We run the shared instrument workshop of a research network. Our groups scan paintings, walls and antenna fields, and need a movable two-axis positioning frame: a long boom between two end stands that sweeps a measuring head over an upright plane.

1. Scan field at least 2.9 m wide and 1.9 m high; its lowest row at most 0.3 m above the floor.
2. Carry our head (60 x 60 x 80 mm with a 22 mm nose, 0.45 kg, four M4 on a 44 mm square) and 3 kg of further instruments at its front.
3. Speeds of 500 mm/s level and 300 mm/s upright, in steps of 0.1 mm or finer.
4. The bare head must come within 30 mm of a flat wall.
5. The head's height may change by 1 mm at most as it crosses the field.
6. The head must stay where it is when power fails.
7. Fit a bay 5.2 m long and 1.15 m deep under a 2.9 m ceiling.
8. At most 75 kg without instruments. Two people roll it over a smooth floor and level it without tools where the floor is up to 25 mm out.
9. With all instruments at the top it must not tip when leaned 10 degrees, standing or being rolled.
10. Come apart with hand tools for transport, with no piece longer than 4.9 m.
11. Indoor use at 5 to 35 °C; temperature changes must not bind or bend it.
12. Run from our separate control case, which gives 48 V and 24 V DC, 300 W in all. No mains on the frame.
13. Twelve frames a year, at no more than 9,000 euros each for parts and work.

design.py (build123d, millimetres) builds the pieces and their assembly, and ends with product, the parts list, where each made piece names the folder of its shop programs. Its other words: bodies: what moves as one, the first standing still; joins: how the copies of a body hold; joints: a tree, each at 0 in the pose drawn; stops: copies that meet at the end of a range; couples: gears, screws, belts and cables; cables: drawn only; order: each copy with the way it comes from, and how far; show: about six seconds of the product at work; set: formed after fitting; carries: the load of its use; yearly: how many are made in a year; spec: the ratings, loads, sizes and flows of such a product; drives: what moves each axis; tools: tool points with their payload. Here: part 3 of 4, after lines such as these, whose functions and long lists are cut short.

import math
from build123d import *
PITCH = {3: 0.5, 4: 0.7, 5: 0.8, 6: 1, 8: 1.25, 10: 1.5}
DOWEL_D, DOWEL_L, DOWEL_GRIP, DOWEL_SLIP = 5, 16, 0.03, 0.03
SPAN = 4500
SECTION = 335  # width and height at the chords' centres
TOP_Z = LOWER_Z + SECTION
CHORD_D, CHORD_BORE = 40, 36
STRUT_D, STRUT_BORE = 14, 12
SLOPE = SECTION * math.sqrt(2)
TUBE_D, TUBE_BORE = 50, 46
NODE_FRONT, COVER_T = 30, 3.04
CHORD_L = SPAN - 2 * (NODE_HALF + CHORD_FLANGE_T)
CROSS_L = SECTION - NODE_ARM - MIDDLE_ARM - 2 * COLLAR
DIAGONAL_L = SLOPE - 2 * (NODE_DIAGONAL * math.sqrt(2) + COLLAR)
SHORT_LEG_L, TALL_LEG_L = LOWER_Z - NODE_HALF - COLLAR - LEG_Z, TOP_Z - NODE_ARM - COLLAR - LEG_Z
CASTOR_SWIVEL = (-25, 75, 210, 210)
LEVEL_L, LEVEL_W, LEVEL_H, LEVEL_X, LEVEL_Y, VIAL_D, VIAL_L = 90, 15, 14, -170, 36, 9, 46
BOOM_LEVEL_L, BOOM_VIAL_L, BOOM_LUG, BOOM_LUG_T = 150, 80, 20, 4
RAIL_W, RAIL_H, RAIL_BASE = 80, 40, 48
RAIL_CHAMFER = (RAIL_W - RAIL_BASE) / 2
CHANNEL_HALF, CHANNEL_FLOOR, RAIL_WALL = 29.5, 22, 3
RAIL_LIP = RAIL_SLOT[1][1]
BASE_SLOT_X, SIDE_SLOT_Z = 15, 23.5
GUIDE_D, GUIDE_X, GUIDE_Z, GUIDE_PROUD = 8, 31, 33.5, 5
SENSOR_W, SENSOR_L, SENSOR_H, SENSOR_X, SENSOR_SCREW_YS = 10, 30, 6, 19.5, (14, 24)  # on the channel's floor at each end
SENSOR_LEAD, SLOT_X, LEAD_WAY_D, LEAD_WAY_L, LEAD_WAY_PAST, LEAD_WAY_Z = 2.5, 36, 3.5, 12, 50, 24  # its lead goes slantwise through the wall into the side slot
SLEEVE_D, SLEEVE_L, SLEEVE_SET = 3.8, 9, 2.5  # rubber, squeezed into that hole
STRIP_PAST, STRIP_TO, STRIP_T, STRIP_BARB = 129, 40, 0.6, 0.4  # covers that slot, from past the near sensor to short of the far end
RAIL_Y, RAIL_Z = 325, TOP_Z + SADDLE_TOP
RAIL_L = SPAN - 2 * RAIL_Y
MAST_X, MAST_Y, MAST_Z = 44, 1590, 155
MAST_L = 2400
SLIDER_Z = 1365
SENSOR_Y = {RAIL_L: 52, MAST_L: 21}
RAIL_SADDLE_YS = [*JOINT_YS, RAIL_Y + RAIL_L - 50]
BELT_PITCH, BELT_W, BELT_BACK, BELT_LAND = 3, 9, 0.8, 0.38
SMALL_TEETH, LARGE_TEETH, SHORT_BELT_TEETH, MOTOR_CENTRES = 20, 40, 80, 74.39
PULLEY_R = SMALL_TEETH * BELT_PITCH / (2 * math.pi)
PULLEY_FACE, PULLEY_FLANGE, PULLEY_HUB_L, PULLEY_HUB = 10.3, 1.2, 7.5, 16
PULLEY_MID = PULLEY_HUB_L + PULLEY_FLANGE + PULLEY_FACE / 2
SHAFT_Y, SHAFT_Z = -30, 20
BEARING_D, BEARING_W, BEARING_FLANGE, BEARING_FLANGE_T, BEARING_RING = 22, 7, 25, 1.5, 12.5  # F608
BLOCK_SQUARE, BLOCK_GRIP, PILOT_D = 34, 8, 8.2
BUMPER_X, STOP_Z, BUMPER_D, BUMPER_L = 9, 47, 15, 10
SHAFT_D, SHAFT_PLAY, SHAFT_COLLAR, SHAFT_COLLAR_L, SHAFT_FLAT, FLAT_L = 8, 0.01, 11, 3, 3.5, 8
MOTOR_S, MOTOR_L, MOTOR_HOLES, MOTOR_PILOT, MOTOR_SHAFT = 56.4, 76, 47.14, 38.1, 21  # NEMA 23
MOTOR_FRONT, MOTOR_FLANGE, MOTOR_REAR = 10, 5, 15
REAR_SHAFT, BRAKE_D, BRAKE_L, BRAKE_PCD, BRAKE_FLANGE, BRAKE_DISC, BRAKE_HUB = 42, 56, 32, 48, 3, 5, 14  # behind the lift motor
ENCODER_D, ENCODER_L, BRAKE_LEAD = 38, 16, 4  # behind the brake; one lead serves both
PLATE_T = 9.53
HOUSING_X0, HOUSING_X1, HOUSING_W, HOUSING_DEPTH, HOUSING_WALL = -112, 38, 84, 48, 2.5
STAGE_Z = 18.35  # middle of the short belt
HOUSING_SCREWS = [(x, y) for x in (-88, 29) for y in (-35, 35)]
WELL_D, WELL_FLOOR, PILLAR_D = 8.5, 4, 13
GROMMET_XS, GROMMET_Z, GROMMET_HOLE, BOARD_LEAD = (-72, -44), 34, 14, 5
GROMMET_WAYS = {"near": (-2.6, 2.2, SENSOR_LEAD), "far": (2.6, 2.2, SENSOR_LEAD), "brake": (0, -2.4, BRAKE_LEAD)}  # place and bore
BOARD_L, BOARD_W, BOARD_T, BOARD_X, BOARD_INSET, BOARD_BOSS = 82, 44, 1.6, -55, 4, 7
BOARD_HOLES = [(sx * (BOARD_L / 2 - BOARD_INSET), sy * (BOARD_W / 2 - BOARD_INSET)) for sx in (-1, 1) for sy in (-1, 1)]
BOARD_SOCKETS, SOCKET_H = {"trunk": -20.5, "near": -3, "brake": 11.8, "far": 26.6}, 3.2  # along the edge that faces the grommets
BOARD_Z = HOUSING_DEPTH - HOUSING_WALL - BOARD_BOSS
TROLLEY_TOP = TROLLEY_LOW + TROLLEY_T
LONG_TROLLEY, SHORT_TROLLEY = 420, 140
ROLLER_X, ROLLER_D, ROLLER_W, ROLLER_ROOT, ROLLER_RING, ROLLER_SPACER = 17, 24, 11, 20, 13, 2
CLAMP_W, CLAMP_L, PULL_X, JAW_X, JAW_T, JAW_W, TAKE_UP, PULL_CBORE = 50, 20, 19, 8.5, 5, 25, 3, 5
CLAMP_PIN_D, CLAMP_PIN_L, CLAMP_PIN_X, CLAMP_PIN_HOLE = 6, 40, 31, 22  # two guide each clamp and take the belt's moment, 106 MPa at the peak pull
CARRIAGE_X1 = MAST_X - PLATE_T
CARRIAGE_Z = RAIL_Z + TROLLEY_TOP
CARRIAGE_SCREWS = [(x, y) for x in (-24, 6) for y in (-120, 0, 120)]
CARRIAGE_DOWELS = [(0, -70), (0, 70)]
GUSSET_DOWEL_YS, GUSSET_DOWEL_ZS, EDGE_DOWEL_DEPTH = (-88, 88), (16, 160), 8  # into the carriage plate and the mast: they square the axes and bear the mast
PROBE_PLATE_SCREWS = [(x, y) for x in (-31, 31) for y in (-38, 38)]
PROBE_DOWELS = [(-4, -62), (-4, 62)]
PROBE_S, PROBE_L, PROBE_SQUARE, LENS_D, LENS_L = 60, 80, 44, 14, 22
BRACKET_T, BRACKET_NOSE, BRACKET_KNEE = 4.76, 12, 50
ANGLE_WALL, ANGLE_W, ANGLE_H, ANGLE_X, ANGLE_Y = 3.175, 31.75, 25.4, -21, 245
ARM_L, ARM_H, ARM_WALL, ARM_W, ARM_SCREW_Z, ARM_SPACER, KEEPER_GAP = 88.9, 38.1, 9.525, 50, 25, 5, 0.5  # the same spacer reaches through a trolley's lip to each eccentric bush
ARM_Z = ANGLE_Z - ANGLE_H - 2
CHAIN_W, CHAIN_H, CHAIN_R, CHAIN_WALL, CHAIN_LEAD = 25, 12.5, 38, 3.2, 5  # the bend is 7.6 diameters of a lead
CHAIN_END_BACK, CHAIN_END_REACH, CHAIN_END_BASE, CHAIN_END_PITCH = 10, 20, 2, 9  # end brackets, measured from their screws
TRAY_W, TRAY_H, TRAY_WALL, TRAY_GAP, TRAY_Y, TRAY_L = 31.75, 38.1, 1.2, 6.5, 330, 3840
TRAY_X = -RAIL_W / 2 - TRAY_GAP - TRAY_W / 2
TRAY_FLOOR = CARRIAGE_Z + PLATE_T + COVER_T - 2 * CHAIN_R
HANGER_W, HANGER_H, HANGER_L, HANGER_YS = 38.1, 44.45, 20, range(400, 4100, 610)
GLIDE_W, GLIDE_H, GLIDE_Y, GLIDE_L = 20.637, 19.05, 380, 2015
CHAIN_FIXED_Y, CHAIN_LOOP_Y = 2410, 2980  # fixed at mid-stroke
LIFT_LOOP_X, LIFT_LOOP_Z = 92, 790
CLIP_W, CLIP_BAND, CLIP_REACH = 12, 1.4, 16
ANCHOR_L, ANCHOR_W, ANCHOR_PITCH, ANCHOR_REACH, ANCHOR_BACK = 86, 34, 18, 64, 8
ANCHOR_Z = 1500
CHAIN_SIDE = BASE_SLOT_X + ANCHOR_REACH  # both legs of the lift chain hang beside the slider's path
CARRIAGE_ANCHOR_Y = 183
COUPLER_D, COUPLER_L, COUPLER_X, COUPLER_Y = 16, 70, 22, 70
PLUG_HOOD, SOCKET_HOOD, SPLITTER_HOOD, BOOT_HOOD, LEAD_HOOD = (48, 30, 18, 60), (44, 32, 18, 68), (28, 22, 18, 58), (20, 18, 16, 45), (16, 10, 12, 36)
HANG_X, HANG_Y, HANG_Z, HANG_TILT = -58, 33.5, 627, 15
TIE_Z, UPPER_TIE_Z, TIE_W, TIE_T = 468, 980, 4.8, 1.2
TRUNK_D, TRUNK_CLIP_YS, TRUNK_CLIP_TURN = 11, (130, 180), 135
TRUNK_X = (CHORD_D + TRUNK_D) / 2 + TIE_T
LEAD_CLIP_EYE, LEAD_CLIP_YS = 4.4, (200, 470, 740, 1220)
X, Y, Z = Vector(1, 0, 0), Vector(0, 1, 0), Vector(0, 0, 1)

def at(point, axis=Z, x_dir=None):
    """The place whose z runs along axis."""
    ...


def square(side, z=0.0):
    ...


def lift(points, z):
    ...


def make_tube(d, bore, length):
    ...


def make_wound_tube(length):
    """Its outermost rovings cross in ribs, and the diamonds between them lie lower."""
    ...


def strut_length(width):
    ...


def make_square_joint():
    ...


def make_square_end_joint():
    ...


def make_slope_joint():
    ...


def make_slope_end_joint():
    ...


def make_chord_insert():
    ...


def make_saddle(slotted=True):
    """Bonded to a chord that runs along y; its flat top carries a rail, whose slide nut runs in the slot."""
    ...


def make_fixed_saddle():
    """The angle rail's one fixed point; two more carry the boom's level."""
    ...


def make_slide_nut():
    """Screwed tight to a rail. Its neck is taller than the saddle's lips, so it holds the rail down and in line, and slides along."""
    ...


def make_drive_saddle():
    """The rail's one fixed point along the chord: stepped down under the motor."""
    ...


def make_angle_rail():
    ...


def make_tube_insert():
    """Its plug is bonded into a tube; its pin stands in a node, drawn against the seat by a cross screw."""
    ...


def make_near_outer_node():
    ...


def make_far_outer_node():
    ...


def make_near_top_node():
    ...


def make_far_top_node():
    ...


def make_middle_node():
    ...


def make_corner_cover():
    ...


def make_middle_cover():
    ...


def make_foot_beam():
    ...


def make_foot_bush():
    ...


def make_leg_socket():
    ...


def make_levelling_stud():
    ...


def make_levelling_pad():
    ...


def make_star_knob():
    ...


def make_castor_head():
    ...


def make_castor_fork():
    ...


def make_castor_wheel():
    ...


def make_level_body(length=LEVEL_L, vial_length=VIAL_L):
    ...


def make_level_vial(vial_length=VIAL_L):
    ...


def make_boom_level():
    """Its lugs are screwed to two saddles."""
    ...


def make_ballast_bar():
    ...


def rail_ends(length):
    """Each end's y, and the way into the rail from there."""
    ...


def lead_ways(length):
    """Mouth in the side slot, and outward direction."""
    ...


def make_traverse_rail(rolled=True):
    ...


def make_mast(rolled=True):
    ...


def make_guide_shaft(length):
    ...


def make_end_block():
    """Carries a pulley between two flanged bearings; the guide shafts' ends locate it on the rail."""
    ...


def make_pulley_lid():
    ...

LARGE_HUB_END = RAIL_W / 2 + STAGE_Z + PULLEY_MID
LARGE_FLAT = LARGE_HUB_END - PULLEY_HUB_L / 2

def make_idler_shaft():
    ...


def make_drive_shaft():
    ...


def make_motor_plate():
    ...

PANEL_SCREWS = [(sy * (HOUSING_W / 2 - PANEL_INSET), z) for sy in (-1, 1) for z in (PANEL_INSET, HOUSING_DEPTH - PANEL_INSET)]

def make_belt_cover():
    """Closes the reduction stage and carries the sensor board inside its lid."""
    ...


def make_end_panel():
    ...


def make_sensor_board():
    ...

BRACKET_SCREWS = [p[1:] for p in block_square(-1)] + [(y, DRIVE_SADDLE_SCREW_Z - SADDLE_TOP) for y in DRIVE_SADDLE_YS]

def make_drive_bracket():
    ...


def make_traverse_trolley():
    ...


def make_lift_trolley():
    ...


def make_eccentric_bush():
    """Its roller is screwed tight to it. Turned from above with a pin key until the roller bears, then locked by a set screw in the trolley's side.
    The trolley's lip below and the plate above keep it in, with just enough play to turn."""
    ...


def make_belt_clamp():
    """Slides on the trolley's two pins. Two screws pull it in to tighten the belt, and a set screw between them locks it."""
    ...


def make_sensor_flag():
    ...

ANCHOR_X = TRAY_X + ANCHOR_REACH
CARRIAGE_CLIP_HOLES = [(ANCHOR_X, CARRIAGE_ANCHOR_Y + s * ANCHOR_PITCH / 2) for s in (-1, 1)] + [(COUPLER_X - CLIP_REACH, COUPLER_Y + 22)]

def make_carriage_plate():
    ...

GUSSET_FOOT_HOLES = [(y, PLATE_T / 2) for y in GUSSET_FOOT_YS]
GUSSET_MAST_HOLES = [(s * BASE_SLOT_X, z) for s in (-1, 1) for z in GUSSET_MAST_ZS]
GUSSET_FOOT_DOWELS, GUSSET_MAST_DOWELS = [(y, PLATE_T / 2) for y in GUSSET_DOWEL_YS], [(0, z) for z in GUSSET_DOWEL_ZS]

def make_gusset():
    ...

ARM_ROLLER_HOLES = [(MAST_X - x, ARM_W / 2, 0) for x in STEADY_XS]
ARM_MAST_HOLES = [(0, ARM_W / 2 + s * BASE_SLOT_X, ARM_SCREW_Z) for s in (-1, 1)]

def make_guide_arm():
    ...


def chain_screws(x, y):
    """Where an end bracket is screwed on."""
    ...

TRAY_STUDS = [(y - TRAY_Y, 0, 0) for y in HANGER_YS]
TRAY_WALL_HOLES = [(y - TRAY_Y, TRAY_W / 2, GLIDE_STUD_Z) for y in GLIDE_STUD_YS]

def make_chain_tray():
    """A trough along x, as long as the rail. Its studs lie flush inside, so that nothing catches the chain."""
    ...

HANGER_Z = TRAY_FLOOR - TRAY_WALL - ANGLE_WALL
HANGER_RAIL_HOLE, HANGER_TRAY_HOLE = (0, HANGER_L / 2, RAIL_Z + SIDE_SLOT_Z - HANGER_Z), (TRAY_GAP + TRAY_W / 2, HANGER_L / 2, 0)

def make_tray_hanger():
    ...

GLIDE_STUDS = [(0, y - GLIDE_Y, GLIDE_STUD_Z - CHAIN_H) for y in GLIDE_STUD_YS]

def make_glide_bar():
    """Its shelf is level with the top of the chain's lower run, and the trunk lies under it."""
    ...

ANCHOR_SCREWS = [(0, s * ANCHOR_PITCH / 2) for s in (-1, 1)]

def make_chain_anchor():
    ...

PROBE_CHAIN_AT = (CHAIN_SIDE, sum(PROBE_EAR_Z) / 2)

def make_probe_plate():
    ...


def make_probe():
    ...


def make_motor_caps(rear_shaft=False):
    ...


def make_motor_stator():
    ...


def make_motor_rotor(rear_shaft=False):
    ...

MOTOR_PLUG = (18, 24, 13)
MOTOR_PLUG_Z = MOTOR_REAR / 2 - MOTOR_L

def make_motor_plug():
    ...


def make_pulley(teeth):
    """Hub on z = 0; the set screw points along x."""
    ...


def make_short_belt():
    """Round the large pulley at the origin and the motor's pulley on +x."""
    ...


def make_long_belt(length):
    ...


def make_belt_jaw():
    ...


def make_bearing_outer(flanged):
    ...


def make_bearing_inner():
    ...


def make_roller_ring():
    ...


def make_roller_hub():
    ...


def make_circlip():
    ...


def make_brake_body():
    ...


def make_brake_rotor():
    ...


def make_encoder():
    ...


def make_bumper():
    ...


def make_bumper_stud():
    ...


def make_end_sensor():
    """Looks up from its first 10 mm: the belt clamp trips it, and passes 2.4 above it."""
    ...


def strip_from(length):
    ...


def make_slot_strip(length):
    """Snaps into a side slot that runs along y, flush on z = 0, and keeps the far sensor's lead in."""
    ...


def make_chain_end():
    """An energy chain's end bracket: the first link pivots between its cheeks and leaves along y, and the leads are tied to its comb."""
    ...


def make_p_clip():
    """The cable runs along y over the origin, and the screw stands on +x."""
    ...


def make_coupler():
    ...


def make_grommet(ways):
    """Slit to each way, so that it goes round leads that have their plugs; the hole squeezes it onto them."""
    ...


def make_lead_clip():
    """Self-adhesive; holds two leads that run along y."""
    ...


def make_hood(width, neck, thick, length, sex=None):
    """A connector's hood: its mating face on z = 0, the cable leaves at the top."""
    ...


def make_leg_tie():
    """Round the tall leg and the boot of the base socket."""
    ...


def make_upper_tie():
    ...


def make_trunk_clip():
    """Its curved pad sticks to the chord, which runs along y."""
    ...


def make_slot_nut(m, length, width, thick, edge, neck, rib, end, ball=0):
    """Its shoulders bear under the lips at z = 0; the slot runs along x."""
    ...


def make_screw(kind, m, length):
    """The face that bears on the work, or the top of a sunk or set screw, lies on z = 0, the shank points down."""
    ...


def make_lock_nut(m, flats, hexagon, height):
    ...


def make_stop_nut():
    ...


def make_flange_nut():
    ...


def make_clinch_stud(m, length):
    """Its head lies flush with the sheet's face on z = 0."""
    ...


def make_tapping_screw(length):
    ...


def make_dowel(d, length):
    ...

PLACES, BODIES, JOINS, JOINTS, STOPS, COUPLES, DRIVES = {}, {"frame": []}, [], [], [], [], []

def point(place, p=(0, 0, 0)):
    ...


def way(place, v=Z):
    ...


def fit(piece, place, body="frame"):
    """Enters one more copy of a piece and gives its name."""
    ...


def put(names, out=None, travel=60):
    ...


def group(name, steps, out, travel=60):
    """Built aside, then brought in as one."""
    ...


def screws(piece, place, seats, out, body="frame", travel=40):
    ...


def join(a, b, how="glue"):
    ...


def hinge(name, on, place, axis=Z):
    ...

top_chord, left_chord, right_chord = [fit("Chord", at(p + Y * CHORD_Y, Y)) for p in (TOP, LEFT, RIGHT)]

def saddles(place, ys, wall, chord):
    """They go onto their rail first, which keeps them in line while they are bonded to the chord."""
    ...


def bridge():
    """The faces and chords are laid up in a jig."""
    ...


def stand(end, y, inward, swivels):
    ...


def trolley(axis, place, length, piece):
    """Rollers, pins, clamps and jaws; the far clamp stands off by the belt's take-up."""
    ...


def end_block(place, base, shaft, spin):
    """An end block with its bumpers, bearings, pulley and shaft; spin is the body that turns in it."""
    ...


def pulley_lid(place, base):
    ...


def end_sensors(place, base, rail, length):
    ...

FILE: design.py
def reduction(axis, place, base, housing, plug_turn):
    """Motor plate, motor, 2:1 belt stage, and the cover with its board."""
    spin, rotor_body = f"{axis} pulley", f"{axis} motor"
    out = way(housing)
    large = fit("Pulley 40", place * at((LARGE_HUB_END, SHAFT_Y, SHAFT_Z), -X, Z), spin)
    steps = [put(fit("Motor plate", housing, base), out), screws("Countersunk screw M4x16", housing, square(BLOCK_SQUARE, PLATE_T), Z, base), put(large, out),
             screws("Set screw M4x4", place, [(LARGE_FLAT, SHAFT_Y, SHAFT_Z + SHAFT_FLAT + 4)], Z, spin)]
    motor_at = housing * Pos(-MOTOR_CENTRES, 0, 0)
    case, hub = motor_at * Rot(0, 0, plug_turn), motor_at * Pos(0, 0, STAGE_Z - PULLEY_MID)
    word = axis.title()
    stator, rotor, small = fit(f"{word} motor stator", case, base), fit(f"{word} motor rotor", motor_at, rotor_body), fit("Pulley 20", hub, rotor_body)
    unit = [fit(f"{word} motor caps", case, base), stator, fit(f"{word} motor plug", case, base), rotor]
    if axis == "lift":
        rear = motor_at * at((0, 0, -MOTOR_L), -Z, X)
        # through the 2:1 stage the brake holds 209 N, four times slider, payload and chain
        unit += [fit("Brake body", rear, base), fit("Brake rotor", rear, rotor_body), fit("Encoder", rear * Pos(0, 0, BRAKE_L), base)]
    motor = [put(unit), put(small, out),
             screws("Set screw M4x4", hub, [(SHAFT_FLAT + 4, 0, PULLEY_HUB_L / 2)], X, rotor_body)]
    belt = fit("Short belt", housing * Pos(0, 0, STAGE_Z) * Rot(0, 0, 180), base)
    # the belt goes on with the motor pushed in; then the motor is drawn back and its nuts are tightened
    steps += [*group(rotor_body, motor, way(housing, -Z)), screws("Cap screw M4x20", motor_at, square(MOTOR_HOLES, -MOTOR_FLANGE), -Z, base, 90),
              {"put": [belt], "in_place": "threaded"}, screws("Flange nut", motor_at, square(MOTOR_HOLES, PLATE_T), Z, base)]
    hinge(rotor_body, base, motor_at)
    COUPLES.append({"follows": rotor_body, "drive": spin, "ratio": LARGE_TEETH / SMALL_TEETH, "between": [small, large], "belt": belt})
    inside = housing * Pos(0, 0, PLATE_T)
    cover = [put(fit("Belt cover", inside, base)),
             put([fit(piece, inside * at((x, (HOUSING_WALL - HOUSING_W) / 2, GROMMET_Z), -Y, X), base) for piece, x in zip(("Single grommet", "Triple grommet"), GROMMET_XS)], way(housing, -Y)),
             put(fit("Sensor board", inside * Pos(BOARD_X, 0, BOARD_Z) * Rot(180, 0, 0), base), way(housing, -Z)),
             screws("Tapping screw 2.9x9.5", inside, [(BOARD_X + x, y, BOARD_Z - BOARD_T) for x, y in BOARD_HOLES], -Z, base, 60),
             put(fit("End panel", inside * at((HOUSING_X0, 0, 0), X, Y), base), way(housing, -X)),
             screws("Tapping screw 2.9x9.5", inside, [(HOUSING_X0, y, z) for y, z in PANEL_SCREWS], -X, base)]
    return steps + [*group(f"{axis} cover", cover, out), screws("Cap screw M4x12", inside, lift(HOUSING_SCREWS, WELL_FLOOR), Z, base, 70)], [stator, rotor]


def rolled_rail(piece, axis, place, base):
    """A rail with its two shafts, which are laid in from the channel and rolled tight."""
    rail = fit(piece, place, base)
    guides = [fit(f"{axis.title()} guide shaft", place * at((side * GUIDE_X, -GUIDE_PROUD, GUIDE_Z), Y), base) for side in (-1, 1)]
    for guide in guides:
        join(guide, rail, "crimp")
    return [put(rail), *[{"put": [guide], "path": [way(place, X * -side * GUIDE_D), way(place, Z * RAIL_H)]} for guide, side in zip(guides, (-1, 1))]], rail, guides


def linear_axis(axis, place, base, rail, guides, length, stands_at, trolley_length, housing, plug_turn):
    """Everything on a rail that is already there. Gives the steps and the trolley."""
    word = axis.title()
    name, trolley_steps, rings, clamps = trolley(axis, place * Pos(0, stands_at, 0), trolley_length, f"{word} trolley")
    far = place * Pos(0, length, 0) * Rot(0, 0, 180)
    drive_steps, pulley, near_bumper = end_block(place, base, "Drive shaft", f"{axis} pulley")
    idler_steps, idler, far_bumper = end_block(far, base, "Idler shaft", f"{axis} idler")
    belt, strip = fit(f"{word} belt", place, base), fit(f"{word} slot strip", place * at((RAIL_W / 2, strip_from(length), SIDE_SLOT_Z), X, -Z), base)
    join(strip, rail, "snap")
    stage_steps, motor = reduction(axis, place, base, housing, plug_turn)
    reach = BUMPER_L + CLAMP_L + trolley_length / 2
    low, high = reach - stands_at, length - reach - TAKE_UP - stands_at
    JOINTS.append({"name": axis, "type": "slide", "on": base, "moves": axis, "at": point(place, (0, stands_at, GUIDE_Z)), "axis": way(place, Y), "range": [low, high]})
    STOPS.extend([{"joint": axis, "at": low, "between": [clamps[0], near_bumper]}, {"joint": axis, "at": high, "between": [clamps[1], far_bumper]}])
    COUPLES.extend([{"follows": f"{axis} pulley", "drive": axis, "ratio": -360 / (SMALL_TEETH * BELT_PITCH), "between": [pulley, clamps[0]], "belt": belt},
                    {"follows": f"{axis} idler", "drive": f"{axis} pulley", "between": [idler, pulley], "belt": belt},
                    *[{"follows": roller, "drive": axis, "between": [ring, guides[right]], "friction": True} for roller, ring, right in rings]])
    DRIVES.append({"joint": axis, "by": motor, "rated": BELT_PULL, "peak": 2 * BELT_PULL, "speed": SPEED[axis], "brake": axis == "lift"})
    steps = [*group(f"{axis} trolley", trolley_steps, way(place, Y), length - stands_at + reach),
             *drive_steps, *idler_steps, {"put": [belt], "in_place": "threaded"}, *pulley_lid(place, base), *pulley_lid(far, base),
             *end_sensors(place, base, rail, length), put(strip, way(place, X), 10), *stage_steps]
    return steps, name


BELT_PULL, SPEED = 80, {"traverse": 500, "lift": 300}  # the belt's working pull in N; mm/s
RAIL_AT, MAST_AT = Pos(0, RAIL_Y, RAIL_Z), at((MAST_X, MAST_Y, MAST_Z), X, Y)
TRAVERSE_HOUSING = RAIL_AT * at((RAIL_W / 2, SHAFT_Y, SHAFT_Z), X, Y)
LIFT_HOUSING = MAST_AT * at((RAIL_W / 2, SHAFT_Y, SHAFT_Z), X, Z)
CARRIAGE_AT, SLIDER_AT = Pos(0, MAST_Y, CARRIAGE_Z), MAST_AT * Pos(0, SLIDER_Z - MAST_Z, TROLLEY_TOP)
TRAY_AT = Pos(TRAY_X, TRAY_Y, TRAY_FLOOR - TRAY_WALL) * Rot(0, 0, 90)
CARRIAGE_ANCHOR = CARRIAGE_AT * Pos(ANCHOR_X, CARRIAGE_ANCHOR_Y, PLATE_T) * Rot(0, 0, 180)
MAST_ANCHOR = MAST_AT * Pos(BASE_SLOT_X, ANCHOR_Z - MAST_Z, -COVER_T)
TRAY_END, CARRIAGE_END = Pos(TRAY_X, CHAIN_FIXED_Y, TRAY_FLOOR), CARRIAGE_ANCHOR * Pos(ANCHOR_REACH, 0, COVER_T) * Rot(0, 0, 180)
MAST_END, SLIDER_END = MAST_ANCHOR * Pos(ANCHOR_REACH, 0, COVER_T) * Rot(0, 0, 180), SLIDER_AT * Pos(*PROBE_CHAIN_AT, PLATE_T) * Rot(0, 0, 180)
COUPLER_CLIP = CARRIAGE_AT * Pos(COUPLER_X, CARRIAGE_CLIP_HOLES[-1][1], PLATE_T) * Rot(0, 0, 180)
CLIP_EYE = COUPLER_D / 2 + CLIP_BAND
PROBE_AT = SLIDER_AT * Pos(0, 0, PLATE_T)


def chain(word, *ends):
    """Its fixed and its moving end, each a place, a body, and the sheet that it is bolted through, if it isn't screwed into a plate."""
    steps = [put([fit(f"{word} chain {kind} end", place, body) for kind, (place, body, _) in zip(("fixed", "moving"), ends)], way(ends[0][0]))]
    for place, body, sheet in ends:
        steps.append(screws("Countersunk screw M3x10", place, lift(chain_screws(0, 0), CHAIN_END_BASE), Z, body, 20))
        if sheet:
            steps.append(screws("Lock nut M3", place, lift(chain_screws(0, 0), -sheet), -Z, body, 12))
    return steps


def clinched(piece, place, stud, seats, out):
    """A piece with flush studs pressed through its wall."""
    name, studs = fit(piece, place), [fit(stud, place * at(Vector(seat) - out * TRAY_WALL, out)) for seat in seats]
    for one in studs:
        join(one, name, "press")
    return [put(name), put(studs, way(place, -out), 14)]


def trough():
    hangers = [Pos(-RAIL_W / 2, y + HANGER_L / 2, HANGER_Z) * Rot(0, 0, 180) for y in HANGER_YS]
    seats = [p * at(HANGER_RAIL_HOLE, X, Y) for p in hangers]
    bar_at = Pos(TRAY_X - TRAY_W / 2 + TRAY_WALL, GLIDE_Y, TRAY_FLOOR + CHAIN_H - TRAY_WALL)
    tray = [*clinched("Chain tray", TRAY_AT, "Clinch stud M5x12", TRAY_STUDS, -Z), {"group": "glide bar", "steps": clinched("Glide bar", bar_at, "Clinch stud M3x8", GLIDE_STUDS, -X)},
            {"put": ["@glide bar"], "path": [list(X * 7.5), list(Z * TRAY_H)]}, screws("Lock nut M3", TRAY_AT, TRAY_WALL_HOLES, Y)]
    return [put([fit("Slot nut M5", p * Pos(0, 0, -RAIL_LIP)) for p in seats], Y, RAIL_L)], [
        put([fit("Tray hanger", p) for p in hangers], -X), put([fit("Button screw M5x8", p * Pos(0, 0, ANGLE_WALL)) for p in seats], -X, 40),
        *group("trough", tray, Z), screws("Lock nut", TRAY_AT, [(x, y, -ANGLE_WALL) for x, y, _ in TRAY_STUDS], -Z, travel=12)]


def dowelled(plate, place, trolley_name, dowels, bolts, body):
    """A plate that is located on its trolley by two dowels."""
    pins = [fit("Dowel", place * Pos(x, y, -DOWEL_L / 2), body) for x, y in dowels]
    for pin in pins:
        join(pin, trolley_name, "press")
    return [put(pins, way(place)), *plate, screws("Cap screw M5x20", place, lift(bolts, PLATE_T), Z, body)]


def traverse():
    """The axis is built on the bench, with all its saddles, and lowered onto the chord."""
    steps, rail, guides = rolled_rail("Traverse rail", "traverse", RAIL_AT, "frame")
    nut_steps, trough_steps = trough()
    steps += saddles(Pos(0, 0, TOP_Z), RAIL_SADDLE_YS, RAIL_WALL, top_chord) + nut_steps
    axis_steps, trolley_name = linear_axis("traverse", RAIL_AT, "frame", rail, guides, RAIL_L, MAST_Y - RAIL_Y, LONG_TROLLEY, TRAVERSE_HOUSING, 0)
    bracket_at, saddle = RAIL_AT * at((-RAIL_W / 2 - BRACKET_T, 0, 0), X, Y), fit("Drive saddle", Pos(0, RAIL_Y, TOP_Z))
    join(saddle, top_chord)
    steps += [*axis_steps, put(fit("Drive bracket", bracket_at), -X), put(saddle, -Z), screws("Cap screw M4x12", bracket_at, lift(BRACKET_SCREWS, 0), -Z)]
    gusset_at = CARRIAGE_AT * at((CARRIAGE_X1, 0, 0), X, Y)
    gusset = fit("Gusset", gusset_at, "traverse")
    pins = [fit("Dowel", gusset_at * Pos(p), "traverse") for p in lift(GUSSET_FOOT_DOWELS, 1 - EDGE_DOWEL_DEPTH) + lift(GUSSET_MAST_DOWELS, 0)]
    for pin in pins:
        join(pin, gusset, "press")
    plate = [put(fit("Carriage plate", CARRIAGE_AT, "traverse"), Z)]
    return [*group("traverse axis", steps, Z), *trough_steps, *dowelled(plate, CARRIAGE_AT, trolley_name, CARRIAGE_DOWELS, CARRIAGE_SCREWS, "traverse"),
            *group("gusset", [put(gusset), put(pins, X, 30)], X), screws("Cap screw M5x20", gusset_at, lift(GUSSET_FOOT_HOLES, PLATE_T), Z, "traverse"),
            put(fit("Chain anchor", CARRIAGE_ANCHOR, "traverse"), Z), screws("Button screw M5x10", CARRIAGE_ANCHOR, lift(ANCHOR_SCREWS, COVER_T), Z, "traverse"),
            *chain("Traverse", (TRAY_END, "frame", TRAY_WALL), (CARRIAGE_END, "traverse", COVER_T))], gusset_at


def guide_arm(place):
    """Two ball bearings on either side of the angle rail; the one farther from the mast only keeps it from swinging out."""
    steps = [put(fit("Guide arm", place, "traverse"))]
    for k, (x, y, _) in enumerate(ARM_ROLLER_HOLES, 1):
        p, name = place * at((x, y, 0), -Z), f"steady roller {k}"
        top = p * Pos(0, 0, ARM_SPACER)
        outer = fit("Bearing outer ring", top, name)
        steps += [put(fit("Spacer", p, "traverse"), way(p)), put([outer, fit("Bearing inner ring", top, "traverse")], way(p)), screws("Button screw M8x20", top, [(0, 0, BEARING_W)], Z, "traverse")]
        hinge(name, "traverse", top)
        if k == 1:
            COUPLES.append({"follows": name, "drive": "traverse", "between": [outer, "Angle rail-1"], "friction": True})
    return steps


def mast(gusset_at):
    steps, rail, guides = rolled_rail("Mast", "lift", MAST_AT, "traverse")
    arm_at = Pos(MAST_X, MAST_Y - ARM_W / 2, ARM_Z) * Rot(0, 180, 0)
    bolts = [point(gusset_at, (x, y, PLATE_T)) for x, y in GUSSET_MAST_HOLES] + [point(arm_at, p) for p in ARM_MAST_HOLES] + [point(MAST_ANCHOR, (x, y, COVER_T)) for x, y in ANCHOR_SCREWS]
    nuts = [fit("Slot nut M5", at(Vector(p) + X * RAIL_LIP, -X, Z), "traverse") for p in bolts]
    axis_steps, trolley_name = linear_axis("lift", MAST_AT, "traverse", rail, guides, MAST_L, SLIDER_Z - MAST_Z, SHORT_TROLLEY, LIFT_HOUSING, 180)
    steps += [put(nuts, Z, MAST_L), *axis_steps,
              put(fit("Chain anchor", MAST_ANCHOR, "traverse"), -X), screws("Button screw M5x8", MAST_ANCHOR, lift(ANCHOR_SCREWS, 0), -Z, "traverse")]
    head = [put(fit("Probe plate", SLIDER_AT, "lift")), put(fit("Probe", PROBE_AT, "lift"), X), screws("Countersunk screw M4x16", SLIDER_AT, square(PROBE_SQUARE), -Z, "lift")]
    coupler = fit("Coupler", CARRIAGE_AT * at((COUPLER_X, COUPLER_Y, PLATE_T + CLIP_EYE), Y), "traverse")
    clip = fit("P-clip", COUPLER_CLIP, "traverse")
    join(clip, coupler, "clamp")
    return [*group("mast", steps, X, 200), screws("Cap screw M5x14", gusset_at, lift(GUSSET_MAST_HOLES, 0), -Z, "traverse"),
            *group("guide arm", guide_arm(arm_at), -Z), screws("Cap screw M5x14", arm_at, [(ARM_WALL, y, z) for _, y, z in ARM_MAST_HOLES], X, "traverse"),
            *dowelled(group("probe", head, X), SLIDER_AT, trolley_name, PROBE_DOWELS, PROBE_PLATE_SCREWS, "lift"),
            *chain("Lift", (MAST_END, "traverse", COVER_T), (SLIDER_END, "lift", None)),
            *group("coupler", [put(coupler), put(clip, Y)], Z), screws("Button screw M5x8", COUPLER_CLIP, [(CLIP_REACH, 0, 2 * CLIP_BAND)], Z, "traverse")]


ORDER = bridge() + stand("near", 0, Y, CASTOR_SWIVEL[:2]) + stand("far", SPAN, -Y, CASTOR_SWIVEL[2:])
traverse_steps, GUSSET_AT = traverse()
ORDER += traverse_steps + mast(GUSSET_AT)
JOINTS.sort(key=lambda joint: ("traverse", "lift", joint["name"]).index(joint["name"]))

# ---------------------------------------------------------------- plugs and cables
# Controller, drivers, fused supplies and stop button stand in a case of their own; its 11 mm cable and the probe's data lead end in the base plug.
#   48 V 6 A: two microstepping drivers behind the safety relay that the stop button opens. Both are set to 1.1 A a phase, which limits the pull to 160 N,
#   and both stop on a stall: driver 1 by the motor's load angle, driver 2 by the lift's encoder
#       traverse motor: driver 1, white motor lead, in-line plug, black tail
#       lift motor: driver 2, trunk, traverse chain, coupler, riser, mast lead
#   24 V 2 A: spring-applied brake, 0.38 A, which opens only while two switches in series are on: trunk, chain, riser, mast lead, lift board
#         its supply, from a contact of the safety relay
#         its return, through the transistor on the lift board. The controller's brake output works that through driver 2's ready contact, 0.2 s after
#         holding current flows; a trip, a lost supply, an open phase or a following error opens the contact, and a planned stop closes the brake first
#       encoder, 30 mA, two tracks to driver 2: brake lead, lift board, mast lead
#       four end sensors, 10 mA each, normally closed, to four inputs that brake the axis at its rated pull: white signal lead and traverse board; mast lead and lift board
#       probe, 0.2 A and its data pair: trunk, chain, riser, lift chain; its trigger line also ends in the loose white plug
#   No mains reaches the frame; the motor leads' screens join the motors' cases to earth. There is no fan.
BASE_PLUG = Pos(HANG_X, HANG_Y, HANG_Z) * Rot(0, -HANG_TILT, 0)
BASE_SOCKET = BASE_PLUG * Rot(180, 0, 0)
SPLITTER = BASE_SOCKET * Pos(0, 0, SOCKET_HOOD[3])
BOOT = SPLITTER * Pos(0, 0, SPLITTER_HOOD[3])
LOOSE_PLUG, LINE_PLUG = at((-62, 45, 895), (-0.5, 0, 0.87), Y), at((-10, 105, TOP_Z + 27), -Y, X)
TRAVERSE_COVER, LIFT_COVER = TRAVERSE_HOUSING * Pos(0, 0, PLATE_T), LIFT_HOUSING * Pos(0, 0, PLATE_T)
base_socket, boot, base_plug, tie = fit("Base socket", BASE_SOCKET), fit("Boot", BOOT), fit("Base plug", BASE_PLUG), fit("Leg tie", Pos(0, 0, TIE_Z))
JOINS += [[tie, boot, "tie"], [tie, "Tall leg-1", "tie"], [base_plug, base_socket, "press"]]  # the plug holds by its contacts and two jack screws
upper_tie = fit("Upper tie", Pos(0, 0, UPPER_TIE_Z))
join(upper_tie, "Tall leg-1", "tie")
ORDER += [put([base_socket, fit("Splitter", SPLITTER), boot], Y, 40), {"put": [tie, upper_tie], "in_place": "tied"},
          {"put": [base_plug], "path": [[8 * c for c in way(BASE_PLUG)], list(Y * 60)]}, put([fit("Lead plug", LOOSE_PLUG), fit("Lead plug", LINE_PLUG)], -X, 40)]
CHAMFER_AT = MAST_AT * at(((RAIL_W + RAIL_BASE) / 4, 0, RAIL_CHAMFER / 2), (1, 0, -1), (-1, 0, -1))
UNDER_CHORD = Pos(0, 0, TOP_Z) * Rot(0, TRUNK_CLIP_TURN, 0)
trunk_clips = [fit("Trunk clip", UNDER_CHORD * Pos(0, y, 0)) for y in TRUNK_CLIP_YS]
lead_clips = [fit("Lead clip", CHAMFER_AT * Pos(0, y, 0), "traverse") for y in LEAD_CLIP_YS]
JOINS += [[name, top_chord, "glue"] for name in trunk_clips] + [[name, "Mast-1", "glue"] for name in lead_clips]
ORDER += [put(trunk_clips, way(UNDER_CHORD, X), 10), put(lead_clips, Y, 40)]


def cable(d, finish, *runs):
    """A smooth lead through (body, points) runs; a point that is a place also gives the heading, its z."""
    stations = [(body, p.position, Vector(way(p))) if isinstance(p, Location) else (body, Vector(p), None) for body, points in runs for p in points]
    through = []
    for k, (body, p, heading) in enumerate(stations):
        if heading is None:
            before, after = p - stations[max(k - 1, 0)][1], stations[min(k + 1, len(stations) - 1)][1] - p
            heading = sum((v.normalized() for v in (before, after) if v.length), Vector()).normalized()
        through.append([body, [round(c, 1) for c in p], [round(c, 3) for c in heading]])
    return {"d": d, "finish": finish, "through": through}


def via(place, *points):
    return [place * at(*p) if len(p) == 2 else point(place, p) for p in points]


def to_board(cover, socket):
    """In through a grommet and on to a plug on the board."""
    dx, dz, _ = GROMMET_WAYS.get(socket, (0, 0, BOARD_LEAD))
    x, z = GROMMET_XS[socket in GROMMET_WAYS] + dx, GROMMET_Z + dz
    return via(cover, ((x, -HOUSING_W / 2 - 4, z), Y), ((x, 5 - HOUSING_W / 2, z), Y), ((BOARD_X + BOARD_SOCKETS[socket], 1 - BOARD_W / 2, BOARD_Z - BOARD_T - SOCKET_H), Y))

def from_sensor(rail, length, far):
    """Through the channel's wall, and out of the side slot at the drive end; the far sensor's lead runs there under the strip."""
    (end, inward), (mouth, out) = rail_ends(length)[far], lead_ways(length)[far]
    start = [((SENSOR_X, end + inward * (SENSOR_Y[length] + SENSOR_L), CHANNEL_FLOOR + SENSOR_H / 2), Y * inward), (mouth - out * LEAD_WAY_L, out), (mouth - out * SLEEVE_SET, out)]
    if far:
        return via(rail, *start, ((SLOT_X, mouth.Y - 6, SIDE_SLOT_Z), -Y), ((SLOT_X, strip_from(length) - 10, SIDE_SLOT_Z), -Y), ((RAIL_W / 2 + 3, strip_from(length) - 35, SIDE_SLOT_Z), (1, -3, 0)))
    return via(rail, *start, (mouth + out * 10, out))


def comb(end, sense, d):
    """Where leads of that size leave an end bracket; sense 1 runs into the chain."""
    return end * at((0, -CHAIN_END_BACK, CHAIN_END_BASE + d / 2), Y * sense)


def flanks(fixed, loop, bend, moving):
    """A chain from its fixed end, round the bend's points at the place of the loop, to its moving end. Each end is a body and a place."""
    return [cable(CHAIN_H, "black plastic", (fixed[0], [fixed[1] * at((x, CHAIN_END_REACH, CHAIN_H / 2), Y), *via(loop * Pos(x, 0, 0), *bend)]),
                  (moving[0], [moving[1] * at((x, CHAIN_END_REACH, CHAIN_H / 2), -Y)])) for x in ((CHAIN_H - CHAIN_W) / 2, (CHAIN_W - CHAIN_H) / 2)]


WHITE, BLACK = "#f0eee6 plastic", "black rubber"
BOOT_END = BOOT * Pos(0, 0, BOOT_HOOD[3])
PLUG_SIDE, PLUG_BACK = (MOTOR_S + MOTOR_PLUG[1]) / 2, MOTOR_PLUG_Z - MOTOR_PLUG[2] / 2
CHAIN_LOOP = Pos(TRAY_X, CHAIN_LOOP_Y, TRAY_FLOOR + CHAIN_H / 2 + CHAIN_R)
LIFT_LOOP = at((LIFT_LOOP_X, MAST_Y + CHAIN_SIDE, LIFT_LOOP_Z), X, -Y)
BEND = [((0, 0, -CHAIN_R), Y), ((0, CHAIN_R, 0), Z), ((0, 0, CHAIN_R), -Y)]
IN_TROUGH, PARTING = TRAY_FLOOR + TRUNK_D / 2 + 0.1, MAST_AT * at((40, 1390, -4), (1, 0, 0.3))
DOWN_MAST = [via(CHAMFER_AT, ((x, LEAD_CLIP_YS[-1] + 10, LEAD_CLIP_EYE), -Y), ((x, LEAD_CLIP_YS[0] - 10, LEAD_CLIP_EYE), -Y)) for x in (3.2, -3.2)]
CABLES = [
    # the controller's cable, 20 cores, down behind the tall leg
    cable(11, BLACK, ("frame", [at((135, 280, 5.5), (-1, -2, 0)), (92, 185, 40), (64, 125, 170), at((56, 114, 500), Z), (24, 116, 650), at((-48, 118, 708), (-1, 0, 0.4)), at((-90, 74, 724), -Y), BASE_PLUG * at((-7, 0, PLUG_HOOD[3]), -Z)])),
    # the probe's data lead
    cable(6, BLACK, ("frame", [at((640, 60, 3), -X), (520, 50, 25), (410, 40, 125), (310, 35, 221), (209, 35, 308), (100, 38, 392), (48, 48, 445), (24, 62, 520), (-10, 76, 630),
                              (-48, 76, 698), (-68, 54, 709), BASE_PLUG * at((6, 0, PLUG_HOOD[3]), -Z)])),
    # white motor lead and its black tail
    cable(5, WHITE, ("frame", [BOOT_END, (-14, 40, 428), (-39, 42, 409), (-103, 42, 375), (-158, 42, 360), (-179, 42, 388), (-203, 42, 468), (-221, 42, 554),
                              (-235, 42, 659), (-280, 55, 740), (-335, 55, 800), (-368, 20, 822), (-392, -30, 808), (-423, -45, 765), (-449, -45, 728), (-443, -45, 650), (-433, -45, 582),
                              (-405, -45, 558), (-350, -48, 570), (-295, -52, 612), (-220, -52, 658), (-182, -48, 682), (-174, -45, 720), (-219, -40, 797), (-252, -28, 852), (-246, 5, 872),
                              (-205, 40, 885), (-172, 42, 925), (-178, 42, 1005), (-152, 42, 1061), (-118, 42, 1102), (-59, 46, 1110), (-22, 52, 1104), LINE_PLUG * at((0, 0, LEAD_HOOD[3]), -Z)])),
    cable(5, BLACK, ("frame", [LINE_PLUG * Rot(180, 0, 0), (-20, 140, 1102), (-44, 175, 1120), (-56, 205, 1148), *via(TRAVERSE_HOUSING, ((-MOTOR_CENTRES, PLUG_SIDE, PLUG_BACK), Z))])),
    # white signal lead, to the traverse board
    cable(BOARD_LEAD, WHITE, ("frame", [BOOT_END, (14, 50, 412), (36, 62, 450), (30, 56, 560), (42, 56, 720), (40, 30, 800), (52, 4, 835), (64, 0, 880), (88, 0, 945), (73, 0, 1024), (57, 0, 1084),
                              (36, 0, 1111), (0, 6, 1110), (-10, 34, 1112), (25, 70, 1100), (62, 140, 1060), (83, 195, 1050), *to_board(TRAVERSE_COVER, "trunk")])),
    # white trigger lead
    cable(5, WHITE, ("frame", [BOOT_END, (4, 58, 416), (16, 77, 460), (16, 56, 560), (34, 68, 730), (18, 44, 880), (34, 62, 1040), (20, 62, 1105), (-25, 56, 1112), (-58, 48, 1100), (-82, 45, 1047),
                              (-102, 45, 1000), (-98, 45, 958), LOOSE_PLUG * at((0, 0, LEAD_HOOD[3]), -Z)])),
    # traverse end sensors
    cable(SENSOR_LEAD, BLACK, ("frame", [*from_sensor(RAIL_AT, RAIL_L, False), *via(RAIL_AT, (54, 115, 12), (58, 88, -6), (62, 30, -22), (74, -20, -44), (83, -63, -48)), *to_board(TRAVERSE_COVER, "near")])),
    cable(SENSOR_LEAD, BLACK, ("frame", [*from_sensor(RAIL_AT, RAIL_L, True), *via(RAIL_AT, (50, 123, 4), (54, 88, -10), (60, 30, -28), (72, -16, -50), (84, -57, -52)), *to_board(TRAVERSE_COVER, "far")])),
    # trunk: up the tall leg, under the top chord, and along the trough under the glide bar
    cable(TRUNK_D, BLACK, ("frame", [BOOT_END, at((20, 66, 398), (1, 2, 0)), at((36, 100, 440), Z), (36, 84, 560), (48, 72, 730), (30, 56, 880), (0, 66, 1000),
                               *via(UNDER_CHORD, ((TRUNK_X, TRUNK_CLIP_YS[0] - 8, 0), Y), ((TRUNK_X, TRUNK_CLIP_YS[-1] + 8, 0), Y)), (-54, 255, 1066),
                               at((TRAY_X, TRAY_Y, IN_TROUGH), Y), at((TRAY_X, GLIDE_Y + GLIDE_L, IN_TROUGH), Y), TRAY_END * at((0, -CHAIN_END_BACK, IN_TROUGH - TRAY_FLOOR), Y)])),
    # traverse chain
    *flanks(("frame", TRAY_END), CHAIN_LOOP, [*BEND, ((0, -600, CHAIN_H + 0.2 - CHAIN_R), -Y)], ("traverse", CARRIAGE_END)),
    # on the carriage: to the coupler, and the wrapped riser up the mast's back
    cable(TRUNK_D, BLACK, ("traverse", [comb(CARRIAGE_END, -1, TRUNK_D), *via(CARRIAGE_AT, ((-28, 139, 20.5), X), ((-12, 139, 20.5), X), ((COUPLER_X, COUPLER_Y + COUPLER_L / 2, PLATE_T + CLIP_EYE), -Y))])),
    cable(TRUNK_D, BLACK, ("traverse", [*via(CARRIAGE_AT, ((COUPLER_X, COUPLER_Y - COUPLER_L / 2, PLATE_T + CLIP_EYE), -Y), (COUPLER_X, -6, 62), (COUPLER_X + 2, -25, 190), (30, -48, 326), ((32, 0, 388), Y)),
                                       PARTING, comb(MAST_END, 1, TRUNK_D)])),
    # lift chain, and the probe's two leads
    *flanks(("traverse", MAST_END), LIFT_LOOP, BEND, ("lift", SLIDER_END)),
    cable(CHAIN_LEAD, BLACK, ("lift", [comb(SLIDER_END, -1, CHAIN_LEAD), *via(PROBE_AT, (56, 58, 14), (0, 44, 22), (-36, 34, 14), (-46, 0, 10), (-38, -58, 20), (-26, -78, 70), (-18, -55, 118),
                                                                           ((-18, -20, PROBE_L + 12), -Z))])),
    cable(3, BLACK, ("lift", [comb(SLIDER_END, -1, CHAIN_LEAD), *via(PROBE_AT, (58, 54, 6), (0, 50, 8), (-38, 46, 9), (-48, 15, 2), (-46, -40, -6), (-42, -80, 4), (-34, -91, 32), (-26, -80, 72), (-20, -58, 116),
                                                                  ((-18, -20, PROBE_L + 12), -Z))])),
    # down the mast's chamfer to the lift motor and the lift board
    cable(CHAIN_LEAD, BLACK, ("traverse", [PARTING, *via(MAST_AT, ((56, 1370, 5), -Y), (46, 1300, 4)), *DOWN_MAST[0], *via(MAST_AT, (0, 110, -30), (-56, 52, -54)),
                                           *via(LIFT_HOUSING, ((-MOTOR_CENTRES, -PLUG_SIDE, PLUG_BACK), Z))])),
    cable(BOARD_LEAD, BLACK, ("traverse", [PARTING, *via(MAST_AT, ((61, 1364, 9), -Y), (52, 1300, 10)), *DOWN_MAST[1], *via(MAST_AT, (72, 80, -38)), *to_board(LIFT_COVER, "trunk")])),
    # lift end sensors, brake and encoder
    cable(SENSOR_LEAD, BLACK, ("traverse", [*from_sensor(MAST_AT, MAST_L, False), *via(MAST_AT, (54, 84, 10), (62, 76, -12), (80, 50, -26)), *to_board(LIFT_COVER, "near")])),
    cable(SENSOR_LEAD, BLACK, ("traverse", [*from_sensor(MAST_AT, MAST_L, True), *via(MAST_AT, (56, 94, 4), (70, 74, -14), (84, 48, -20)), *to_board(LIFT_COVER, "far")])),
    cable(BRAKE_LEAD, BLACK, ("traverse", [*via(LIFT_HOUSING, ((-MOTOR_CENTRES, -BRAKE_D / 2, -MOTOR_L - 24), -Y)), *via(MAST_AT, (-50, 30, -68), (-10, 44, -68), (40, 52, -42), (70, 44, -27)), *to_board(LIFT_COVER, "brake")])),
]


if __name__ == "__main__":

    def copies(name, piece):
        return [place * piece for place in PLACES[name]]

    assembly = Compound(children=[
        *copies("Chord", make_tube(CHORD_D, CHORD_BORE, CHORD_L)),  # Chord
        *copies("Square strut", make_tube(STRUT_D, STRUT_BORE, strut_length(SECTION))),  # Square strut
        *copies("Slope strut", make_tube(STRUT_D, STRUT_BORE, strut_length(SLOPE))),  # Slope strut
        *copies("Square joint", make_square_joint()),  # Square joint
        *copies("Square end joint", make_square_end_joint()),  # Square end joint
        *copies("Slope joint", make_slope_joint()),  # Slope joint
        *copies("Slope end joint", make_slope_end_joint()),  # Slope end joint
        *copies("Chord insert", make_chord_insert()),  # Chord insert
        *copies("Saddle", make_saddle()),  # Saddle
        *copies("Fixed saddle", make_fixed_saddle()),  # Fixed saddle
        *copies("Slide nut", make_slide_nut()),  # Slide nut
        *copies("Drive saddle", make_drive_saddle()),  # Drive saddle
        *copies("Angle rail", make_angle_rail()),  # Angle rail
        *copies("Cross tube", make_wound_tube(CROSS_L)),  # Cross tube
        *copies("Diagonal", make_wound_tube(DIAGONAL_L)),  # Diagonal
        *copies("Short leg", make_wound_tube(SHORT_LEG_L)),  # Short leg
        *copies("Tall leg", make_wound_tube(TALL_LEG_L)),  # Tall leg
        *copies("Tube insert", make_tube_insert()),  # Tube insert
        *copies("Near outer node", make_near_outer_node()),  # Near outer node
        *copies("Far outer node", make_far_outer_node()),  # Far outer node
        *copies("Near top node", make_near_top_node()),  # Near top node
        *copies("Far top node", make_far_top_node()),  # Far top node
        *copies("Middle node", make_middle_node()),  # Middle node
        *copies("Corner cover", make_corner_cover()),  # Corner cover
        *copies("Middle cover", make_middle_cover()),  # Middle cover
        *copies("Foot beam", make_foot_beam()),  # Foot beam
        *copies("Foot bush", make_foot_bush()),  # Foot bush
        *copies("Leg socket", make_leg_socket()),  # Leg socket
        *copies("Levelling stud", make_levelling_stud()),  # Levelling stud
        *copies("Levelling pad", make_levelling_pad()),  # Levelling pad
        *copies("Stop nut", make_stop_nut()),  # Stop nut
        *copies("Star knob", make_star_knob()),  # Star knob
        *copies("Castor head", make_castor_head()),  # Castor head
        *copies("Castor fork", make_castor_fork()),  # Castor fork
        *copies("Castor wheel", make_castor_wheel()),  # Castor wheel
        *copies("Spirit level", make_level_body()),  # Spirit level
        *copies("Vial", make_level_vial()),  # Vial
        *copies("Boom level", make_boom_level()),  # Boom level
        *copies("Boom vial", make_level_vial(BOOM_VIAL_L)),  # Boom vial
        *copies("Ballast bar", make_ballast_bar()),  # Ballast bar
        *copies("Traverse rail", make_traverse_rail()),  # Traverse rail
        *copies("Mast", make_mast()),  # Mast
        *copies("Traverse guide shaft", make_guide_shaft(RAIL_L)),  # Traverse guide shaft
        *copies("Lift guide shaft", make_guide_shaft(MAST_L)),  # Lift guide shaft
        *copies("End block", make_end_block()),  # End block
        *copies("Pulley lid", make_pulley_lid()),  # Pulley lid
        *copies("Idler shaft", make_idler_shaft()),  # Idler shaft
        *copies("Drive shaft", make_drive_shaft()),  # Drive shaft
        *copies("Flanged bearing outer ring", make_bearing_outer(True)),  # Flanged bearing outer ring
        *copies("Flanged bearing inner ring", make_bearing_inner()),  # Flanged bearing inner ring
        *copies("Circlip", make_circlip()),  # Circlip
        *copies("Pulley 20", make_pulley(SMALL_TEETH)),  # Pulley 20
        *copies("Pulley 40", make_pulley(LARGE_TEETH)),  # Pulley 40
        *copies("Short belt", make_short_belt()),  # Short belt
        *copies("Traverse belt", make_long_belt(RAIL_L)),  # Traverse belt
        *copies("Lift belt", make_long_belt(MAST_L)),  # Lift belt
        *copies("Traverse motor caps", make_motor_caps()),  # Traverse motor caps
        *copies("Traverse motor stator", make_motor_stator()),  # Traverse motor stator
        *copies("Traverse motor rotor", make_motor_rotor()),  # Traverse motor rotor
        *copies("Traverse motor plug", make_motor_plug()),  # Traverse motor plug
        *copies("Lift motor caps", make_motor_caps(rear_shaft=True)),  # Lift motor caps
        *copies("Lift motor stator", make_motor_stator()),  # Lift motor stator
        *copies("Lift motor rotor", make_motor_rotor(rear_shaft=True)),  # Lift motor rotor
        *copies("Lift motor plug", make_motor_plug()),  # Lift motor plug
        *copies("Brake body", make_brake_body()),  # Brake body
        *copies("Brake rotor", make_brake_rotor()),  # Brake rotor
        *copies("Encoder", make_encoder()),  # Encoder
        *copies("Bumper", make_bumper()),  # Bumper
        *copies("Bumper stud", make_bumper_stud()),  # Bumper stud
        *copies("End sensor", make_end_sensor()),  # End sensor
        *copies("Motor plate", make_motor_plate()),  # Motor plate
        *copies("Belt cover", make_belt_cover()),  # Belt cover
        *copies("End panel", make_end_panel()),  # End panel
        *copies("Sensor board", make_sensor_board()),  # Sensor board
        *copies("Single grommet", make_grommet([(0, 0, BOARD_LEAD)])),  # Single grommet
        *copies("Triple grommet", make_grommet(GROMMET_WAYS.values())),  # Triple grommet
        *copies("Lead sleeve", make_tube(SLEEVE_D, SENSOR_LEAD, SLEEVE_L)),  # Lead sleeve
        *copies("Traverse slot strip", make_slot_strip(RAIL_L)),  # Traverse slot strip
        *copies("Lift slot strip", make_slot_strip(MAST_L)),  # Lift slot strip
        *copies("Drive bracket", make_drive_bracket()),  # Drive bracket
        *copies("Traverse trolley", make_traverse_trolley()),  # Traverse trolley
        *copies("Lift trolley", make_lift_trolley()),  # Lift trolley
        *copies("Eccentric bush", make_eccentric_bush()),  # Eccentric bush
        *copies("Roller ring", make_roller_ring()),  # Roller ring
        *copies("Roller hub", make_roller_hub()),  # Roller hub
        *copies("Roller spacer", make_tube(12, 8.2, ROLLER_SPACER)),  # Roller spacer
        *copies("Belt clamp", make_belt_clamp()),  # Belt clamp
        *copies("Clamp pin", make_dowel(CLAMP_PIN_D, CLAMP_PIN_L)),  # Clamp pin
        *copies("Sensor flag", make_sensor_flag()),  # Sensor flag
        *copies("Belt jaw", make_belt_jaw()),  # Belt jaw
        *copies("Carriage plate", make_carriage_plate()),  # Carriage plate
        *copies("Gusset", make_gusset()),  # Gusset
        *copies("Guide arm", make_guide_arm()),  # Guide arm
        *copies("Spacer", make_tube(12, 8.2, ARM_SPACER)),  # Spacer
        *copies("Bearing outer ring", make_bearing_outer(False)),  # Bearing outer ring
        *copies("Bearing inner ring", make_bearing_inner()),  # Bearing inner ring
        *copies("Chain tray", make_chain_tray()),  # Chain tray
        *copies("Tray hanger", make_tray_hanger()),  # Tray hanger
        *copies("Glide bar", make_glide_bar()),  # Glide bar
        *copies("Chain anchor", make_chain_anchor()),  # Chain anchor
        *copies("Traverse chain fixed end", make_chain_end()),  # Traverse chain fixed end
        *copies("Traverse chain moving end", make_chain_end()),  # Traverse chain moving end
        *copies("Lift chain fixed end", make_chain_end()),  # Lift chain fixed end
        *copies("Lift chain moving end", make_chain_end()),  # Lift chain moving end
        *copies("P-clip", make_p_clip()),  # P-clip
        *copies("Coupler", make_coupler()),  # Coupler
        *copies("Probe plate", make_probe_plate()),  # Probe plate
        *copies("Probe", make_probe()),  # Probe
        *copies("Slot nut M8", make_slot_nut(8, 22, 15, 7.5, 5, 9.7, 1.8, 8)),  # Slot nut M8
        *copies("Slot nut M5", make_slot_nut(5, 11.5, 8, 3.7, 2.4, 4.8, 0.8, 4, ball=2)),  # Slot nut M5
        *copies("Lock nut", make_lock_nut(5, 8, 4.7, 6.2)),  # Lock nut
        *copies("Lock nut M3", make_lock_nut(3, 5.5, 2.4, 4)),  # Lock nut M3
        *copies("Flange nut", make_flange_nut()),  # Flange nut
        *copies("Clinch stud M3x8", make_clinch_stud(3, 8)),  # Clinch stud M3x8
        *copies("Clinch stud M5x12", make_clinch_stud(5, 12)),  # Clinch stud M5x12
        *copies("Dowel", make_dowel(DOWEL_D, DOWEL_L)),  # Dowel
        *copies("Base plug", make_hood(*PLUG_HOOD, "plug")),  # Base plug
        *copies("Base socket", make_hood(*SOCKET_HOOD, "socket")),  # Base socket
        *copies("Splitter", make_hood(*SPLITTER_HOOD)),  # Splitter
        *copies("Boot", make_hood(*BOOT_HOOD)),  # Boot
        *copies("Lead plug", make_hood(*LEAD_HOOD)),  # Lead plug
        *copies("Leg tie", make_leg_tie()),  # Leg tie
        *copies("Upper tie", make_upper_tie()),  # Upper tie
        *copies("Trunk clip", make_trunk_clip()),  # Trunk clip
        *copies("Lead clip", make_lead_clip()),  # Lead clip
        *copies("Button screw M3x6", make_screw("button", 3, 6)),  # Button screw M3x6
        *copies("Button screw M4x10", make_screw("button", 4, 10)),  # Button screw M4x10
        *copies("Button screw M5x10", make_screw("button", 5, 10)),  # Button screw M5x10
        *copies("Button screw M5x8", make_screw("button", 5, 8)),  # Button screw M5x8
        *copies("Button screw M6x10", make_screw("button", 6, 10)),  # Button screw M6x10
        *copies("Button screw M6x12", make_screw("button", 6, 12)),  # Button screw M6x12
        *copies("Button screw M8x20", make_screw("button", 8, 20)),  # Button screw M8x20
        *copies("Button screw M8x25", make_screw("button", 8, 25)),  # Button screw M8x25
        *copies("Cap screw M4x12", make_screw("cap", 4, 12)),  # Cap screw M4x12
        *copies("Cap screw M4x20", make_screw("cap", 4, 20)),  # Cap screw M4x20
        *copies("Cap screw M4x30", make_screw("cap", 4, 30)),  # Cap screw M4x30
        *copies("Cap screw M5x14", make_screw("cap", 5, 14)),  # Cap screw M5x14
        *copies("Cap screw M5x16", make_screw("cap", 5, 16)),  # Cap screw M5x16
        *copies("Cap screw M5x20", make_screw("cap", 5, 20)),  # Cap screw M5x20
        *copies("Cap screw M6x25", make_screw("cap", 6, 25)),  # Cap screw M6x25
        *copies("Cap screw M8x30", make_screw("cap", 8, 30)),  # Cap screw M8x30
        *copies("Countersunk screw M3x10", make_screw("sunk", 3, 10)),  # Countersunk screw M3x10
        *copies("Countersunk screw M4x16", make_screw("sunk", 4, 16)),  # Countersunk screw M4x16
        *copies("Set screw M4x10", make_screw("set", 4, 10)),  # Set screw M4x10
        *copies("Set screw M4x4", make_screw("set", 4, 4)),  # Set screw M4x4
        *copies("Tapping screw 2.9x9.5", make_tapping_screw(9.5)),  # Tapping screw 2.9x9.5
    ])


def made(folder, material, finish, *threads):
    return {"folder": folder, "material": material, "finish": finish, **({"threads": list(threads)} if threads else {})}


def bought(name, material, finish, grams, *threads, **more):
    return {"bought": name, "material": material, "finish": finish, "grams": round(grams, 2), **({"threads": list(threads)} if threads else {}), **more}


def thread(male, d, start, end, pitch=None):
    return {"male": male, "d": d, "pitch": pitch or PITCH[d], "from": list(start), "to": list(end)}


def carbon(d, bore, length, finish, kind="carbon fibre tube"):
    return bought(f"{kind} {d} x {bore}, cut to {length:.0f}", "carbon fibre", finish, 1.55e-3 * math.pi / 4 * (d * d - bore * bore) * length)


def wound(length):
    return carbon(TUBE_D, TUBE_BORE, length, "black paint", "cross-wound carbon fibre tube")


def guide_shaft(length):
    return bought(f"hardened and ground shaft 8 h6, cut to {length + 2 * GUIDE_PROUD}", "hardened shaft steel", "ground steel", 0.395 * length)


def long_belt(length):
    metres = 2 * (length - 2 * SHAFT_Y + math.pi * PULLEY_R) / 1000
    return bought(f"timing belt round-tooth 3 mm, 9 wide, polyurethane with steel cords, from the roll, {metres:.2f} m", "TPU", "black rubber", 21 * metres, flexible=True)


def motor(word, name):
    parts = {"caps": ("die-cast aluminium", "aluminium", 150), "stator": ("laminated steel", "#33363a paint", 570),
             "rotor": ("steel", "ground steel", 325), "plug": ("PA6", "#e8e4d4 plastic", 5)}
    return {f"{word} motor {part}": bought(name, *made_of) for part, made_of in parts.items()}


def slot_strip(length):
    cut = length - strip_from(length) - STRIP_TO
    return bought(f"snap-in cover strip for slot 5, cut to {cut}", "PP", "#c9ccce plastic", 0.006 * cut, flexible=True)


def energy_chain(word, runs):
    """The grams are the end brackets'; the links between them weigh 140 g a metre."""
    metres = (runs - 2 * CHAIN_END_REACH + math.pi * CHAIN_R) / 1000
    name = f"energy chain {CHAIN_W} x {CHAIN_H}, 18 x 10 inside, bend radius {CHAIN_R}, {metres:.2f} m, with two pivoting end brackets"
    return {f"{word} chain {kind} end": bought(name, "PA6-GF30", "black plastic", 2.5) for kind in ("fixed", "moving")}


def pulley(teeth, grams):
    return bought(f"timing pulley HTD 3M, {teeth} teeth, 9 mm belt, bore 8", "aluminium 6061", "aluminium", grams,
                  thread(False, 4, (SHAFT_D / 2, 0, PULLEY_HUB_L / 2), (PULLEY_HUB / 2, 0, PULLEY_HUB_L / 2)))


AL, PROFILE, SHEET, STAINLESS = "aluminium 6061-T6", "aluminium 6063-T6", "aluminium 5052-H32", "stainless steel 303"
BRIGHT, GREY, INK, DARK = "anodised aluminium", "#8b9196 anodised", "#202124 anodised", "#2b2b26 plastic"
MOTOR = "NEMA stepper motor 23, 56 x 76, D shaft 8, 1.9 N m, 2.8 A, with plug"
BRAKE_MOTOR = MOTOR + ", spring-applied brake 1 N m, 24 V 9 W, and encoder 1000 lines, 24 V 30 mA"
CASTOR = "swivel castor 75 x 25, stem M8 x 12, brake, 60 kg"
LEVELLER = "levelling foot M10 x 170, steel base 54, 350 kg"
ROLLER, FLANGED = "U-groove track roller 8 x 24 x 11 for an 8 mm shaft, sealed", "flanged ball bearing F608-2RS, 8 x 22 x 7"
BUFFER, LEVEL = "rubber buffer 15 x 10, stud M4 x 10", "spirit level 90 x 15 x 14"
BOOM_LEVEL = f"screw-on machine level {BOOM_LEVEL_L} x {LEVEL_W} x {LEVEL_H}, adjustable vial, 0.1 mm a metre"
SOCKET = "cable socket with hood and moulded four-way splitter, 25 poles, 5 A"
STANDARDS = {"Cap screw": "ISO4762", "Button screw": "ISO7380", "Countersunk screw": "ISO10642", "Set screw": "ISO4026", "Tapping screw": "TAPPING", "Clinch stud": "STUD"}

product = {
    "name": "Truss boom positioning frame",
    "yearly": 12,
    "pieces": {
        "Chord": carbon(CHORD_D, CHORD_BORE, CHORD_L, "#55543f paint"),
        "Square strut": carbon(STRUT_D, STRUT_BORE, strut_length(SECTION), DARK),
        "Slope strut": carbon(STRUT_D, STRUT_BORE, strut_length(SLOPE), DARK),
        "Square joint": made("square_joint", "PA12", DARK),
        "Square end joint": made("square_end_joint", "PA12", DARK),
        "Slope joint": made("slope_joint", "PA12", DARK),
        "Slope end joint": made("slope_end_joint", "PA12", DARK),
        "Chord insert": made("chord_insert", AL, BRIGHT),
        "Saddle": made("saddle", AL, INK),
        "Fixed saddle": made("fixed_saddle", AL, INK),
        "Slide nut": made("slide_nut", STAINLESS, "stainless steel"),
        "Drive saddle": made("drive_saddle", AL, INK),
